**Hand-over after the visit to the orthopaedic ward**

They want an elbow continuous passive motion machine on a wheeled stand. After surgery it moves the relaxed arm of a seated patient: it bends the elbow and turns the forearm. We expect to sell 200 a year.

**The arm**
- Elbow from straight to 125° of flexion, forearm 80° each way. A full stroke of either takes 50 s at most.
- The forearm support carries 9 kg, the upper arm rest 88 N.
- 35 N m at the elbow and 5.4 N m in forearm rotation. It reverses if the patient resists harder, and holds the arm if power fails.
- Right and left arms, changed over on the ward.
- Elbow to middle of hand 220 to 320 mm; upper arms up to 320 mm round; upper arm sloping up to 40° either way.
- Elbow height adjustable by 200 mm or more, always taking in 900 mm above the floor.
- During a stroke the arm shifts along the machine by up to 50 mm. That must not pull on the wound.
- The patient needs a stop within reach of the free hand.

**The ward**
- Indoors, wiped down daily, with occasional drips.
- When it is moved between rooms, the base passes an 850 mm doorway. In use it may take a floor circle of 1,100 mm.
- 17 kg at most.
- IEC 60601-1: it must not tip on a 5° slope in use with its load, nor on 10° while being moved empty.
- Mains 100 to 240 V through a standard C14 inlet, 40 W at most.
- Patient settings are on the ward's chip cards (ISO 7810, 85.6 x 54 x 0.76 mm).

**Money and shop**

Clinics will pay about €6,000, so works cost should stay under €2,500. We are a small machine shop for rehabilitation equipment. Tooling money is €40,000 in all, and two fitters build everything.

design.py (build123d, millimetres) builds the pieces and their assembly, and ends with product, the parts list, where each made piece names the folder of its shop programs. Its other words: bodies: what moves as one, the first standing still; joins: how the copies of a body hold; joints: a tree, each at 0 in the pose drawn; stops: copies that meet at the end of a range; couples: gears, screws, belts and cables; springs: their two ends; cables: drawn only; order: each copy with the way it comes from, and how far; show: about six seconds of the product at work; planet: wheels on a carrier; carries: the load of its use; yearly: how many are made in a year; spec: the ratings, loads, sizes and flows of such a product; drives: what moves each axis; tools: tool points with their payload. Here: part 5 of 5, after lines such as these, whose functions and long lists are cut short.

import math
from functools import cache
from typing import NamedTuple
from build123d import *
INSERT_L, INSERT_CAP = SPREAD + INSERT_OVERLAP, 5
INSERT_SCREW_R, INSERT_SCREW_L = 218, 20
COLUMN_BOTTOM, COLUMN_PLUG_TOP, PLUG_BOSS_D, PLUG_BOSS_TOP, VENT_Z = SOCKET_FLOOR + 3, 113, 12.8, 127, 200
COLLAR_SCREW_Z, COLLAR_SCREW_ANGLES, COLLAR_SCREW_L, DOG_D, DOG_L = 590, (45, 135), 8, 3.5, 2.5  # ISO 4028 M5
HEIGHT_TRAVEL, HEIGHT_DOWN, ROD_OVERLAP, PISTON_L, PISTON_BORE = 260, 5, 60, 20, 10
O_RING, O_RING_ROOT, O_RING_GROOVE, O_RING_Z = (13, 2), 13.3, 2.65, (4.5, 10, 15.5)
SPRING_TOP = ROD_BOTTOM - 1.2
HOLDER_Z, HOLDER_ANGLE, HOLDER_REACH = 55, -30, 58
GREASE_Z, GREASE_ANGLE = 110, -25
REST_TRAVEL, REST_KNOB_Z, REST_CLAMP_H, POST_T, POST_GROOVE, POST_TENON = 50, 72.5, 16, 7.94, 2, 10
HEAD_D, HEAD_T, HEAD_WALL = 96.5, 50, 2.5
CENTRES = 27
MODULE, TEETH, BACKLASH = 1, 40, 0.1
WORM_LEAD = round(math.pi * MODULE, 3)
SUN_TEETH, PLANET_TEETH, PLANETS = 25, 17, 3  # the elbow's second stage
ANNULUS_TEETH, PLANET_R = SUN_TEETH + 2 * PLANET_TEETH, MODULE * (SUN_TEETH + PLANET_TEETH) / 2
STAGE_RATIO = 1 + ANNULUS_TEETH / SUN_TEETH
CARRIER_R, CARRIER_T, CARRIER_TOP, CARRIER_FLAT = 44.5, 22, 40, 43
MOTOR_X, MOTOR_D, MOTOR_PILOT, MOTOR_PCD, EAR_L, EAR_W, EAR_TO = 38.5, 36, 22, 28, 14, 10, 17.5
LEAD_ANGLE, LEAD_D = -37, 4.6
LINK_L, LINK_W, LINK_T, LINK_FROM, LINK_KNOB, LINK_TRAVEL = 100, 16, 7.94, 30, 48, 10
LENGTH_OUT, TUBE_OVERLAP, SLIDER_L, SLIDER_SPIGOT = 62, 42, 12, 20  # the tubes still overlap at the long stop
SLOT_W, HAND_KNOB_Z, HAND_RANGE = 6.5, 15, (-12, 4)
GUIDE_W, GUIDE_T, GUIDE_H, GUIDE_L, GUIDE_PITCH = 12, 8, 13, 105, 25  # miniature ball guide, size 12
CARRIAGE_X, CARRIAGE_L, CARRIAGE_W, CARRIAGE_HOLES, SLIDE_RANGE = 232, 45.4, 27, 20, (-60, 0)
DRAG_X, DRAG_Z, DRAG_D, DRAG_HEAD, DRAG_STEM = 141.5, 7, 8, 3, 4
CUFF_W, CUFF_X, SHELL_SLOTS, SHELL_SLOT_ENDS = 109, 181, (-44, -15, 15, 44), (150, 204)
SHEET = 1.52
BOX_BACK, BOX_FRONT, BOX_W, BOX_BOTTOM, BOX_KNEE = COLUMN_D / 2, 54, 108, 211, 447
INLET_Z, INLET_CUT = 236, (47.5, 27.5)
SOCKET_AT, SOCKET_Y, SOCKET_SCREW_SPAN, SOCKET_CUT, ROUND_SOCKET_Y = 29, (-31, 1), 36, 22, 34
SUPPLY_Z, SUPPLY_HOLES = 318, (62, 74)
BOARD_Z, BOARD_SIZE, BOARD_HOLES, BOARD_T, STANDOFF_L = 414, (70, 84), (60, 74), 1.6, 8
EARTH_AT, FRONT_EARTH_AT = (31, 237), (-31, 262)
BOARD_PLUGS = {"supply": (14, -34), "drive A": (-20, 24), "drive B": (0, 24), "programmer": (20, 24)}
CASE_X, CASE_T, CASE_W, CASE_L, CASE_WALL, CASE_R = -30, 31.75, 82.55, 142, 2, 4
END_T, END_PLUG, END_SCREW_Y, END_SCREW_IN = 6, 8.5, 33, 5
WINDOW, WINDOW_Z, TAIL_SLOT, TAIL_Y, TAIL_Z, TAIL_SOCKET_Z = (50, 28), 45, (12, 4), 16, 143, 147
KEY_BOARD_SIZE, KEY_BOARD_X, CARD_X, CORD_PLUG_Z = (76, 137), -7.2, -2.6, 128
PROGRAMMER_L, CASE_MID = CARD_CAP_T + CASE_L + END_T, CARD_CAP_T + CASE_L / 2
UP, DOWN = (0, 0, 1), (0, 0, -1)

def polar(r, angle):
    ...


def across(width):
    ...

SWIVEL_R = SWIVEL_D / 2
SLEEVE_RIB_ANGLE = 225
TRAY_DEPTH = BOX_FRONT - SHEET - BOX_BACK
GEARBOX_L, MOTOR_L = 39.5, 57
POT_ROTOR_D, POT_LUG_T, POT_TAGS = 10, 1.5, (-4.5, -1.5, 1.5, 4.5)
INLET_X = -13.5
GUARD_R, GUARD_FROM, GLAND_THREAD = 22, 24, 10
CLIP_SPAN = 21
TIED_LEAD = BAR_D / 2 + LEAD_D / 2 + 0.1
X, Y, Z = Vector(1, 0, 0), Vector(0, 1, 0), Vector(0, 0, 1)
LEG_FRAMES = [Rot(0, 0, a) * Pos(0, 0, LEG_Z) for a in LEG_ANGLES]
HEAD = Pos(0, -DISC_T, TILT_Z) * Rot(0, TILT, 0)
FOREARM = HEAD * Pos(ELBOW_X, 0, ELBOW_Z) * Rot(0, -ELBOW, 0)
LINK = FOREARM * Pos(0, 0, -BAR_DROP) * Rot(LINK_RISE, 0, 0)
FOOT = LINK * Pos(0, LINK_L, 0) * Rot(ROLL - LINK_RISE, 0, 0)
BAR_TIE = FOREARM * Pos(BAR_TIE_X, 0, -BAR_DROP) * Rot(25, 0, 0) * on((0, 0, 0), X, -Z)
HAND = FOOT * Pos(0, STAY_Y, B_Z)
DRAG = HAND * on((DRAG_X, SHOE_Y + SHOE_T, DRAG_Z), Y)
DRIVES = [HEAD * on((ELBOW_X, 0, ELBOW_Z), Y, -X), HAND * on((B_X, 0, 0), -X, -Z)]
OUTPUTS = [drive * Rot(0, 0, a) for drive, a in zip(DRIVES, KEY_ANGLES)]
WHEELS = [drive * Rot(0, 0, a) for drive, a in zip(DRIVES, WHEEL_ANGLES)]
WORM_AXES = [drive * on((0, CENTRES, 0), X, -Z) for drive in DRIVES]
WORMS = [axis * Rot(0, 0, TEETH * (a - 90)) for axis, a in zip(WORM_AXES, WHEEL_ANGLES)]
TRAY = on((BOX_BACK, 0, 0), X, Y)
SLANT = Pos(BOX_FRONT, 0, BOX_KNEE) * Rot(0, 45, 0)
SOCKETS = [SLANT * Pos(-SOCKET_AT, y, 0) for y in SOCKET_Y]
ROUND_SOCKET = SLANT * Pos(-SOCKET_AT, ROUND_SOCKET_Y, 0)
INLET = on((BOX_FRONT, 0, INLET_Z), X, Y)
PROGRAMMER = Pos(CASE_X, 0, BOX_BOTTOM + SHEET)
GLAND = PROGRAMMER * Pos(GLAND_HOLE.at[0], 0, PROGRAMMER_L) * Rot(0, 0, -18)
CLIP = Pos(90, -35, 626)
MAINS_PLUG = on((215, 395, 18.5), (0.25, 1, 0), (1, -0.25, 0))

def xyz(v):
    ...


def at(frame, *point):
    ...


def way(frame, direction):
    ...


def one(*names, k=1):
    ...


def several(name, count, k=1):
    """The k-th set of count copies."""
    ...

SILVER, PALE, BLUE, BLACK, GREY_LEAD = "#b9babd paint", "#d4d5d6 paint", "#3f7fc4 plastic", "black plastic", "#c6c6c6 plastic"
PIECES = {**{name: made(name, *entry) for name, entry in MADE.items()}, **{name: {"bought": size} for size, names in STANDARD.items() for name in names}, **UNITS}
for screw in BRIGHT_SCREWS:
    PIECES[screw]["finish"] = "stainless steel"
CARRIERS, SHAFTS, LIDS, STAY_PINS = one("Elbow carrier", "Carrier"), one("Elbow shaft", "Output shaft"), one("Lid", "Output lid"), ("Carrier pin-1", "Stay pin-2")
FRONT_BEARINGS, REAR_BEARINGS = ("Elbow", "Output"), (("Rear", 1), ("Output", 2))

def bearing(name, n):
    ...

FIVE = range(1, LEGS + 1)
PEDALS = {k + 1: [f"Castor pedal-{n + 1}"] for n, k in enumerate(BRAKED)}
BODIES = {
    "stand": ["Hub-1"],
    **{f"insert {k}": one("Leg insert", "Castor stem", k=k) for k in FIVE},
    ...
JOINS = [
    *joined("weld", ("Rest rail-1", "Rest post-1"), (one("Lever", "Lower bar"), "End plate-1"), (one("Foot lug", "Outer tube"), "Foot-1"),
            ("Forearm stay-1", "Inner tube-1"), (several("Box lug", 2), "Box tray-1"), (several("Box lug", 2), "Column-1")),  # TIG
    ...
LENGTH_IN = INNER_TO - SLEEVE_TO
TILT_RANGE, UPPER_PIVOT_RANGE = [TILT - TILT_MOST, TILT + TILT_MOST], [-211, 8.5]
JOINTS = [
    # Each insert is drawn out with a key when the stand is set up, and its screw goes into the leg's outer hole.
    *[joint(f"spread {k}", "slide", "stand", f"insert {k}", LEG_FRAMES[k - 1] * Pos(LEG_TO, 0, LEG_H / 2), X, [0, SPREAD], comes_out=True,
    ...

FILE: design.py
STOPS = [{"joint": name, "at": end, "between": one(*pair)} for name, ends, pair in [
    ("height", [-HEIGHT_DOWN], ("Piston screw", "Column plug")), ("height", [HEIGHT_TRAVEL - HEIGHT_DOWN], ("Rod stop pin", "Height collar")),
    ("tilt.turn", TILT_RANGE, ("Tilt stop pin", "Fixed disc")), ("side change", [0, 180], ("Swivel stop pin", "Index ring")),
    ("link length", [-LINK_TRAVEL, LINK_TRAVEL], ("Link knob", "Link channel")), ("hand offset", HAND_RANGE, ("Hand knob", "Hand bracket")), ("rest height", [-REST_TRAVEL, 0], ("Rest knob", "Rest post")),
    ("forearm length", [-LENGTH_IN], ("Forearm stay", "Length collar")), ("forearm length", [LENGTH_OUT], ("Length stop pin", "Length collar")),
    ("upper pivot.turn", UPPER_PIVOT_RANGE, ("Foot", "Link bar"))] for end in ends]
STOPS += [{"joint": f"spread {k}", "at": 0, "between": one("Leg insert", "Leg", k=k)} for k in FIVE]
STOPS += [{"joint": "compensation", "at": end, "between": ["Guide carriage-1", f"Slide stop pin-{k}"]} for k, end in enumerate(SLIDE_RANGE, 1)]


# ---------------------------------------------------------------- order of assembly
WORLD = Location()


def put(copies, frame=None, direction=None, travel=None, **more):
    step = {"put": [copies] if isinstance(copies, str) else copies, **more}
    return {**step, "from": way(frame, direction), "travel": travel} if frame else step


def group(name, *steps):
    return {"group": name, "steps": list(steps)}


def leg_steps(k):
    frame = LEG_FRAMES[k - 1]
    return [group(f"leg {k}", put(f"Leg-{k}"), put(f"Leg insert-{k}", frame, X, INSERT_L + 5), put(f"Insert screw-{k}", frame, -Z, INSERT_SCREW_L + 5),
                  put(one("Castor stem", "Castor fork", "Castor tyre", "Castor centre", k=k) + PEDALS.get(k, []), frame, -Z, 30)),
            put(f"@leg {k}", frame, X, 35), put(f"Leg screw-{k}", frame, -Z, 20)]


def worm_steps(k):
    """The worm is screwed into its wheel, and pressed home against an anvil behind its far bearing."""
    d = DRIVES[k - 1]
    return [group(f"worm {k}", put(f"Worm-{k}"), put(bearing("Near", k), d, X, 12), put(f"Snap ring-{k}", d, X, 5), put(f"Shim-{k}", d, X, 5),
                  put(one("Gearbox", "Motor", "Motor shaft", k=k), d, X, 25), put(f"Worm screw-{k}", WORMS[k - 1], X, 8)),
            put(f"@worm {k}", d, X, 56, lead=WORM_LEAD, at=at(WORM_AXES[k - 1])), put(several("Motor screw", 2, k), d, -X, 22)]


def elbow_gear_steps():
    d = DRIVES[0]
    return [group("sun", put("Sun gear-1"), put("Sun bush-1", d, Z, 20), put("Key-1", WHEELS[0], X, 8), put("Worm wheel-1", d, -Z, 16)), put("@sun", d, -Z, 30), *worm_steps(1),
            put(several("Gear dowel", 2), d, Z, 8), put("Ring gear-1", d, Z, 15), put(several("Planet gear", PLANETS), d, Z, 10),
            group("elbow shaft", put("Elbow shaft-1"), put(several("Planet pin", PLANETS), d, Z, 15), put(bearing("Elbow", 1), d, Z, 22), put("Gear lid-1", d, Z, 22), put("Thrust washer-1", d, -Z, 32)),
            put("@elbow shaft", d, Z, 45), put(several("Gear screw", 3), d, Z, 22), put("Thrust collar-1", d, -Z, 18)]


def turn_gear_steps():
    d = DRIVES[1]
    return [group("output shaft", put("Output shaft-1"), put("Key-2", WHEELS[1], X, 8), put("Worm wheel-2", d, -Z, 32), put(bearing("Output", 1), d, Z, 25)), put("@output shaft", d, -Z, 50), *worm_steps(2),
            put("Wheel shim-1", d, -Z, 18)]


def drive_steps(k, gear_steps):
    """Builds the gear, pins it to its stay and closes the housing round it."""
    d = DRIVES[k - 1]
    return [
        group(f"gear {k}", put(CARRIERS[k - 1]), put(bearing("Far", k), d, X, 60), *gear_steps,
              put(bearing(*REAR_BEARINGS[k - 1]), d, -Z, 18), put(LIDS[k - 1], d, -Z, 18), put(several("Lid screw", 3, k), d, -Z, 12),
              put(one("Potentiometer", "Potentiometer shaft", k=k), d, -Z, 10), put(several("Potentiometer screw", 2, k), d, -Z, 8), put(f"Lead socket-{k}", d, -Z, 10)),
        put(f"@gear {k}", d, -X, 25), put(STAY_PINS[k - 1], d, (Z, -Y)[k - 1], 28),
        group(f"cap half {k}", put(f"Cap half-{k}"), put(several("Housing insert", 4, k), d, Z, 8), put(f"Axis cap-{k}", d, -Z, 10), put(f"Lead bush-{k}", d, Z, 10)),
        put(f"@cap half {k}", d, -Z, 30), put(f"Output half-{k}", d, Z, 40), put(several("Housing screw", 3, k) + [f"Barrel screw-{k}"], d, Z, 42)]


ORDER = [
    put("Hub-1"), *[step for k in FIVE for step in leg_steps(k)],
    group("column", put("Column-1"), put("Column plug-1", WORLD, -Z, 150),
          group("tray", put("Box tray-1"), put(several("Box lug", 2), WORLD, -X, 8), put(several("Tray nut", 4), WORLD, -X, 4), put(several("Standoff", 4) + ["Earth stud-1"], WORLD, -X, 14)),
          put("@tray", WORLD, X, 20)),
    put("@column", WORLD, Z, 112), put("Column bolt-1", WORLD, -Z, 40),

    put("Supply-1", WORLD, X, 45), put(several("Supply washer", 4), WORLD, -X, 3), put(several("Supply screw", 4), WORLD, -X, 8), put("Motor board-1", WORLD, X, 40), put(several("Board screw", 4), WORLD, X, 10),
    put("Earth terminal-1", WORLD, X, 12), put("Earth nut-1", WORLD, X, 12),
    group("pocket", put("Pocket-1"), put(several("Pocket nut", 4), WORLD, -X, 4)), put("@pocket", WORLD, -X, 50), put(several("Pocket screw", 4), WORLD, X, 8),
    group("front", put("Box front-1"), put("Earth stud-2", WORLD, X, 14), put("Earth terminal-2", WORLD, -X, 12), put("Earth nut-2", WORLD, -X, 12),
          put(several("Socket nut", 4), SLANT, -Z, 4), put(one("Motor socket", "Motor socket B"), SLANT, Z, 12), put(several("Socket screw", 4), SLANT, Z, 10),
          put("Programmer socket-1", SLANT, Z, 12), put("Programmer socket nut-1", SLANT, -Z, 10), put(one("Inlet", "Rocker"), WORLD, X, 35), put("Box seal-1", SLANT, -Z, 5)),
    put("@front", WORLD, X, 50), put(several("Front screw", 4), WORLD, X, 8),

    group("rod", put("Column rod-1"), put("Fixed disc-1", WORLD, Z, 20), put("Height key-1", WORLD, Y, 5), put("Height collar-1", WORLD, -Z, 370), put(one("Key pin", "Rod stop pin"), WORLD, Y, 20),
          put("Piston-1", WORLD, -Z, 35), put(several("Piston ring", len(O_RING_Z)), in_place="opened"), put("Piston washer-1", WORLD, -Z, 5), put("Piston screw-1", WORLD, -Z, 12)),
    put("Column spring-1", WORLD, Z, 495), put("Inner spring-1", WORLD, Z, 495), put("@rod", WORLD, Z, 355), *[put(f"Collar screw-{k}", WORLD, (*polar(1, a), 0), 8) for k, a in enumerate(COLLAR_SCREW_ANGLES, 1)], put("Height knob-1", WORLD, X, 14),
    put(one("Plunger body", "Plunger knob", k=2), WORLD, -Y, 18),

    group("head", put("Spindle-1"), put("Tilting disc-1", HEAD, -Z, 20), put(several("Tilt stop pin", 2), HEAD, Y, 14),
          group("swivel base", put("Swivel base-1"), put("Swivel stop pin-1", HEAD, Z, 15),
                put("Lead holder-1", HEAD, (*polar(1, HOLDER_ANGLE), 0), 10), put("Holder screw-1", HEAD, (*polar(1, HOLDER_ANGLE), 0), 30)),
          put("@swivel base", HEAD, Z, 110), put("Rest arm-1", HEAD, Y, 10), put(several("Rest arm screw", 2), HEAD, Y, 50),
          group("rest post", put("Rest post-1"), put("Rest rail-1", HEAD, Z, 10)), put("@rest post", HEAD, X, 5), put("Rest washer-1", HEAD, X, 3), put("Rest knob-1", HEAD, X, 18),
          put(one("Plunger body", "Plunger knob"), HEAD, -Z, 18),
          group("swivel body", put("Swivel body-1"), put("Index ring-1", HEAD, -Z, 5), put(several("Ring screw", 3), HEAD, -Z, 25), put("Swivel bush-1", HEAD, -Z, 15), put("Swivel bush-2", HEAD, Z, 45),
                put("Grease screw-1", HEAD, (*polar(1, GREASE_ANGLE), 0), 8)),
          put("@swivel body", HEAD, Z, 65), put("Spindle washer-1", HEAD, Z, 35), put("Spindle screw-1", HEAD, Z, 45),
          put("Elbow stay-1", HEAD, X, 67), put(one("Stay pin", "Swivel plug"), HEAD, Z, 30)),
    put("@head", WORLD, -Y, 10), put("Tilt washer-1", WORLD, Y, 5), put(one("Tilt lever", "Tilt stud"), WORLD, Y, 54),
    *drive_steps(1, elbow_gear_steps()),
    group("lever", put("End plate-1"), put("Lower bar-1", FOREARM, X, 12), put("Lever-1", FOREARM, -X, 5)), put("@lever", DRIVES[0], Z, 15), put("Output pin-1", OUTPUTS[0], X, 34),
    group("rest", put("Rest shell-1"), put("Arm strap-1", in_place="wound")),
    put("@rest", HEAD, Z, 20), put(several("Rest screw", 2), HEAD, Z, 25), put(several("Rest nut", 2), HEAD, -Z, 10), put("Rest pad-1", HEAD, Z, 30),
    group("link", put("Link channel-1"), put("Link bar-1", LINK, Y, 50), put("Link knob-1", LINK, X, 15)),
    put("@link", FOREARM, X, 15), put("Pivot washer-1", FOREARM, X, 5), put("Pivot screw-1", FOREARM, X, 24),
    group("telescope", group("foot", put("Foot-1"), put("Foot lug-1", FOOT, -Z, 10), put("Outer tube-1", FOOT, Z, 10)), put("@foot"),
          put("Tube plug-1", FOOT, -X, 15),
          group("inner tube", put("Inner tube-1"), put("Forearm stay-1", FOOT, X, 10),
                put("Length collar-1", FOOT, -X, 125), put("Slider-1", FOOT, -X, 25), put(one("Slider pin", "Length stop pin"), FOOT, Y, 20)),
          put("@inner tube", FOOT, X, 120), put(several("Rib screw", 2), FOOT, (0, *polar(1, SLEEVE_RIB_ANGLE)), 8), put("Collar pin-1", FOOT, -Z, 8), put("Length knob-1", FOOT, Y, 12)),
    put("@telescope", FOOT, X, 25), put("Pivot washer-2", FOOT, -X, 5), put("Pivot screw-2", FOOT, -X, 24),
    *drive_steps(2, turn_gear_steps()), put("Cross bar-1", DRIVES[1], Z, 15), put("Output pin-2", OUTPUTS[1], X, 34), put("Clamp strip-1", DRIVES[1], Z, 10), put(several("Strip screw", 2), DRIVES[1], Z, 22),
    group("hand", put(one("Guide rail", "Guide carriage")), put("Shoe-1", HAND, -Y, 10), put(several("Carriage screw", 4), HAND, -Y, 12),
          group("hand shell", put("Hand shell-1"), put("Dome insert-1", HAND, Y, 10)), put("@hand shell", HAND, -Y, 10), put(several("Shell screw", 2), HAND, -Y, 15), put("Dome screw-1", HAND, Y, 18),
          put("Wrist strap-1", in_place="threaded"), put("Drag pad-1", HAND, Y, 5), put("Drag spring-1", HAND, Y, 20),
          put("Hand bracket-1", HAND, Y, 85), put(several("Guide screw", 4) + several("Slide stop pin", 2), HAND, Y, 22)),
    put("@hand", HAND, Y, 25), put("Hand washer-1", HAND, -X, 5), put("Hand knob-1", HAND, -X, 20),

    group("programmer", put("Programmer case-1"),
          group("programmer board", put("Programmer board-1"), put(one("Display", "Stop switch"), WORLD, -X, 10), put("Card reader-1", WORLD, X, 10)),
          put("Card cap-1", WORLD, -Z, 40), put("@programmer board", WORLD, Z, 160), put("Keypad-1", WORLD, -X, 5), put("Stop key-1", WORLD, -X, 8),  # the keypad's tail is plugged in at the open end
          group("cord cap", put("Cord cap-1"), put("Spiral gland-1", WORLD, Z, 12), put("Gland nut-1", WORLD, -Z, 12)), put("@cord cap", WORLD, Z, 15),
          put(several("Case screw", 4), WORLD, X, 12), put("Chip card-1", WORLD, -Z, 90)),
    put("@programmer", WORLD, Z, 160),
    put(one("Motor plug", "Motor plug B", "Programmer plug"), SLANT, Z, 15), put("Cord connector-1", WORLD, X, 20),
    put(one("Lead clip", "Mains plug") + several("Lead tie", 2), WORLD, X, 20), put("Clip screw-1", WORLD, -Y, 10), put("Cable tie-1", in_place="tied"),
]


# ---------------------------------------------------------------- cables
def cable(d, finish, *runs):
    """Runs are (body, frame, points); a point with six numbers brings its own direction."""
    marks = [(body, Vector(at(frame, *p[:3])), Vector(way(frame, p[3:])) if len(p) > 3 else None) for body, frame, points in runs for p in points]
    chord = lambda i, j: (marks[j][1] - marks[i][1]).normalized() if 0 <= i and j < len(marks) else Vector()
    return {"d": d, "finish": finish, "through": [[body, [round(c, 2) for c in p], xyz((heading or chord(i - 1, i) + chord(i, i + 1)).normalized())] for i, (body, p, heading) in enumerate(marks)]}


COIL_R, COIL_PITCH = 7.7, 6.2


def coil(*spine):
    """A coiled stretch of lead, four points a turn."""
    line = Edge.make_spline([Vector(p) for p in spine])
    count, points = 4 * round(line.length / COIL_PITCH), []
    for k in range(count + 1):
        along = line % (k / count)
        u = along.cross(Y).normalized()
        v = along.cross(u)
        c, s = polar(1, 90 * k)
        points.append((*(line @ (k / count) + (u * c + v * s) * COIL_R), *(v * c - u * s + along * (COIL_PITCH / (2 * math.pi * COIL_R)))))
    return points


def lead_exit(body, k):
    out = (*polar(1, LEAD_ANGLE), 0)
    return body, DRIVES[k], [(*polar(r, LEAD_ANGLE), 0, *out) for r in (CARRIER_R - 5, HEAD_D / 2 + 12)]


def lead_loop(k):
    """Both leads hang in one tied loop and come back to their plugs."""
    y = (LEAD_D + 0.2) * k
    loop = [(76, -45, 302, 0.65, 0, -0.76), (104, -45, 274), (144, -45, 265), (192, -42, 279), (223, -38, 325), (230, -36, 390, 0, 0, 1), (215, -34, 456)]
    return [("stand", Pos(0, y, 0), loop), ("stand", Pos(0, SOCKET_Y[k] - SOCKET_Y[0], 0), [(180, -32, 513), (140, -31, 546)]), ("stand", SOCKETS[k], [(0, 0, 79, 0, 0, -1)])]


def through_clip(k):
    return "stand", CLIP, [(across(CLIP_SPAN)[k], 0, 0, 0, 0, -1)]


def box_wires():
    """Mains from the inlet's tabs to the supply, 24 V on to the board, and the board's looms to the three sockets."""
    tab = lambda y: (INLET_X, INLET_Z + y, BOX_FRONT - BOX_BACK - 26)
    terminal = lambda k: (9.5 * (k - 2), SUPPLY_Z - 41, SHEET + 19.5)
    plug = lambda name, dx=0: (BOARD_PLUGS[name][0] + dx, BOARD_Z + BOARD_PLUGS[name][1], STANDOFF_L + BOARD_T + 8)
    stud = (EARTH_AT[0] - 4, EARTH_AT[1], SHEET + 1.2)
    wire = lambda d, colour, *points: cable(d, f"{colour} plastic", ("stand", TRAY, points))
    return [wire(2, "brown", tab(7), (-16, 256, 18), (-19, 267, 22), terminal(0)), wire(2, "blue", tab(-7), (-24, 232, 13), (-27, 248, 22), (-14, 264, 26), terminal(1)),
            wire(2, "green", tab(0), (4, 236, 12), (16, 237, 5), stud), wire(2, "green", (EARTH_AT[0], EARTH_AT[1] + 4, SHEET + 1.2), (26, 252, 10), (6, 263, 23), terminal(2)),
            wire(2, "green", (EARTH_AT[0] + 4, EARTH_AT[1], SHEET + 1.2), (43, 243, 12), (42, 254, 32), (4 - FRONT_EARTH_AT[0], FRONT_EARTH_AT[1], TRAY_DEPTH - 1.2)),
            *[wire(1.6, colour, terminal(k), (terminal(k)[0], 277, 29), (terminal(k)[0], 287, 35), (terminal(k)[0], 325, 35), (terminal(k)[0], 364, 35), (plug("supply", dx)[0], 378, 24), plug("supply", dx))
              for k, colour, dx in ((3, "black", -2), (4, "red", 2))],
            *[cable(2.4, "grey plastic", ("stand", TRAY, [(*plug(name), 0, 1, 0)]), ("stand", socket, [(0, 0, -depth, 0, 0, 1)]))
              for name, socket, depth in (("drive A", SOCKETS[0], 7), ("drive B", SOCKETS[1], 7), ("programmer", ROUND_SOCKET, 9))]]


def drive_wires(body, k):
    """The lead's cores end in a plug on the carrier; from there two run beside the motor and four to the potentiometer."""
    wire = lambda d, colour, *points: cable(d, f"{colour} plastic", (body, DRIVES[k], points))
    beside = lambda x, angle: (x, CENTRES - polar(MOTOR_D / 2 + 0.5, angle)[0], -polar(MOTOR_D / 2 + 0.5, angle)[1], 1, 0, 0)
    tag = lambda side: (MOTOR_X + GEARBOX_L + MOTOR_L + 4, CENTRES + 11.8 * side, -1.6)
    return [wire(1.4, "grey", (*polar(CARRIER_R - 5, LEAD_ANGLE), 0), (28.5, -22.8, -5), (26.5, -24, -11.5), (20.8, -26.6, -14.5)),
            wire(0.9, "red", (18, -28, -17), (24, -21, -19), (33, -4, -17), beside(44, 35), beside(89, 35), beside(133, 35), (138, 14, -7), tag(-1)),
            wire(0.9, "black", (16.5, -28.7, -17), (22, -20, -20), (32, -2, -18.5), beside(44, 45), beside(89, 45), beside(132, 45), (136.1, 19, -12), (136.1, 27, -11), (136.1, 34, -8.5), tag(1)),
            *[wire(0.9, colour, (12 + x / 2, -30.5 + x / 4, -17), (7 + x, -23, -20), (x, -15, -17.4)) for x, colour in zip(POT_TAGS, ("orange", "yellow", "white", "blue"))]]


BOARD_END = CASE_MID + KEY_BOARD_SIZE[1] / 2
# The keypad's flat tail goes round the board's end to a socket on its back, just inside the case's open end.
KEYPAD_TAIL = [(-CASE_T / 2, TAIL_Z), (-12, TAIL_Z + 2), (KEY_BOARD_X - 1.5, BOARD_END - 1), (KEY_BOARD_X + BOARD_T / 2, BOARD_END + 1.5), (KEY_BOARD_X + BOARD_T + 1, BOARD_END - 1), (KEY_BOARD_X + BOARD_T + 1, TAIL_SOCKET_Z)]
HOLDER_EYE = (HOLDER_REACH, polar(SWIVEL_R, HOLDER_ANGLE)[1] + 6, HOLDER_Z)
# Rails: mains 100-240 V, 0.4 A, from the inlet (two fuses, two-pole switch) to the supply, with earth to the stud and the supply's case;
#   24 V, 2.2 A from the supply to the motor board, fused there at 2 A; 5 V, 0.5 A from that board's regulator.
# Motors A and B (24 V, 1 A): an H-bridge each on the motor board, behind the stop relay and its soft start, limited by their shunts to 0.61 A (A) and 0.31 A (B); two cores of their six-core lead. The two plugs are coded.
# Potentiometers A and B: 5 V, two wipers and ground on the other four cores, to analogue inputs with pull-downs; the controller stops if the tracks disagree or leave their range.
#   A comparator on each second track drops the relay, whatever the controller does: A's at 9 degrees past straight and at 147 of flexion, B's at 95 degrees either way.
# Programmer (extra-low voltage only, so its case has no earth): 5 V, ground, data, run and start in its five-core cord. The stop key is normally closed and feeds the run line;
#   the relay holds itself from that line, so a stop or a broken core cuts both motors until the start key is pressed. The controller reads the contact, and does not start if it has stuck.
# There is no brake or fan: the worms lock themselves.
CABLES = [
    cable(LEAD_D, GREY_LEAD, lead_exit("upper arm", 0), ("upper arm", WORLD, [(102, -27, 742)]), ("head", HEAD, [(HOLDER_REACH + 14, 6, HOLDER_Z + 2), (*HOLDER_EYE, 0, -1, 0)]),
          ("head", WORLD, [(80, -51, 692)]), ("stand", WORLD, [(80, -37, 655)]), through_clip(0),
          ("stand", WORLD, [(78, -37, 606), *coil((78, -40, 590), (68, -45, 362)), (58, -45, 344), (62, -45, 322)]), *lead_loop(0)),
    cable(LEAD_D, GREY_LEAD, lead_exit("extension", 1), ("forearm", WORLD, [(529, 90, 926), (504, 107, 872), (496, 107, 840), (483, 95, 812)]),
          ("lever", WORLD, [*coil((464, 87, 798), (438, 50, 765), (384, 15, 727), (333, -8, 707))]),
          ("lever", BAR_TIE, [(TIED_LEAD, 0, z, 0, 0, -1) for z in (2, -2)]), ("lever", WORLD, [(293, -17, 685)]),
          ("stand", WORLD, [(280, -15, 659), (258, -18, 639), (218, -22, 633), (160, -30, 642), (116, -35, 656), (101, -35, 644)]), through_clip(1),
          ("stand", WORLD, [(98, -33, 604), *coil((99, -27, 585), (86, -24, 331)), (72, -32, 322)]), *lead_loop(1)),
    cable(LEAD_D, GREY_LEAD, ("stand", ROUND_SOCKET, [(0, 0, 36, 0, 0, 1)]),
          ("stand", WORLD, [(100, 34, 496), (139, 36, 466), (162, 40, 407), (152, 44, 331), (116, 50, 276), (80, 62, 232), (38, 72, 176), (16, 75, 95), (-8, 66, 49), (-45, 62, 48),
                            *coil((-74, 50, 70), (-54, 45, 150), (-42, 48, 190)), (-40, 60, 215), (-30, 60, 300), (-18, 56, 395)]),
          ("programmer", GLAND, [(0, GUARD_R, GUARD_FROM + GUARD_R, 0, -1, 0), (0, 0, GUARD_FROM, 0, 0, -1), (0, 0, -END_T - 12, 0, 0, -1)]),
          ("programmer", PROGRAMMER, [(KEY_BOARD_X + BOARD_T + 4, 0, CORD_PLUG_Z + 4, 0, 0, -1)])),
    cable(6.5, "#a9a9ab plastic", ("stand", INLET, [(INLET_X, 0, 50, 0, 0, 1)]), ("stand", WORLD, [(132, -13, 224), (147, -10, 192), (146, 20, 150), (152, 105, 70), (175, 230, 4)]), ("stand", MAINS_PLUG, [(0, 0, 0, 0, 0, 1)])),
    *box_wires(), *drive_wires("upper arm", 0), *drive_wires("extension", 1),
    cable(0.3, "#d9dde2 plastic", ("programmer", PROGRAMMER, [(x, TAIL_Y, z) for x, z in KEYPAD_TAIL])),
]

product = {
    "name": "Elbow continuous passive motion machine, stand version",
    "yearly": 200,
    "pieces": PIECES,
    "bodies": BODIES,
    "joins": JOINS,
    "joints": JOINTS,
    "stops": STOPS,
    "couples": [{"follows": "sun", "drive": "elbow", "ratio": STAGE_RATIO, "between": ["Sun gear-1", "Planet gear-1"], "planet": True},
                *[{"follows": f"planet {k + 1}", "drive": "elbow", "ratio": -ANNULUS_TEETH / PLANET_TEETH, "between": [f"Planet gear-{k + 1}", "Ring gear-1"], "planet": True} for k in range(PLANETS)],
                {"follows": "worm A", "drive": "sun", "ratio": -TEETH, "between": ["Worm-1", "Worm wheel-1"]},
                {"follows": "worm B", "drive": "forearm turn", "ratio": TEETH, "between": ["Worm-2", "Worm wheel-2"]}],
    "springs": [*[{"copy": f"{name} spring-1", "from": ["stand", [0, 0, seat]], "to": ["rod", [0, 0, SPRING_TOP]]} for name, seat in (("Column", COLUMN_PLUG_TOP), ("Inner", PLUG_BOSS_TOP))],
                {"copy": "Drag spring-1", "from": ["bracket", at(DRAG, 0, 0, DRAG_HEAD)], "to": ["bracket", at(DRAG, 0, 0, GUIDE_H)]}],
    # The controller sets the speed, and reverses at the rated torque; it works out the frame's own weight from the elbow's angle and an empty stroke, and takes it off the limit when the frame goes down.
    "drives": [{"joint": "elbow", "by": ["Motor-1", "Motor shaft-1"], "rated": 35, "peak": 42, "speed": 3},
               {"joint": "forearm turn", "by": ["Motor-2", "Motor shaft-2"], "rated": 5.4, "peak": 6.6, "speed": 4}],
    # 9 kg is what the carriage bears. The machine is used with its five leg inserts drawn out and screwed fast; they are pushed in, as drawn, to pack or store it.
    "tools": [{"on": "Hand shell-1", "at": at(HAND, CUFF_X, 0, 0), "payload_kg": 9}],
    "cables": CABLES,
    "order": ORDER,
    "show": [{"move": {"elbow": -45, "forearm turn": 60}, "seconds": 1.8}, {"move": {"elbow": 60, "forearm turn": -70}, "seconds": 2.8}, {"move": {"elbow": 0, "forearm turn": 0}, "seconds": 1.6}],
    "carries": [{"on": ["Hand shell-1"], "newtons": 88}],
    "spec": {"grams": 17000, "volts": 230, "watts": 40,
             "loads": [{"on": "Rest shell-1", "newtons": 88, "way": DOWN}, {"joint": "elbow", "newton_metres": 35}, {"joint": "forearm turn", "newton_metres": 5.4}]},
}
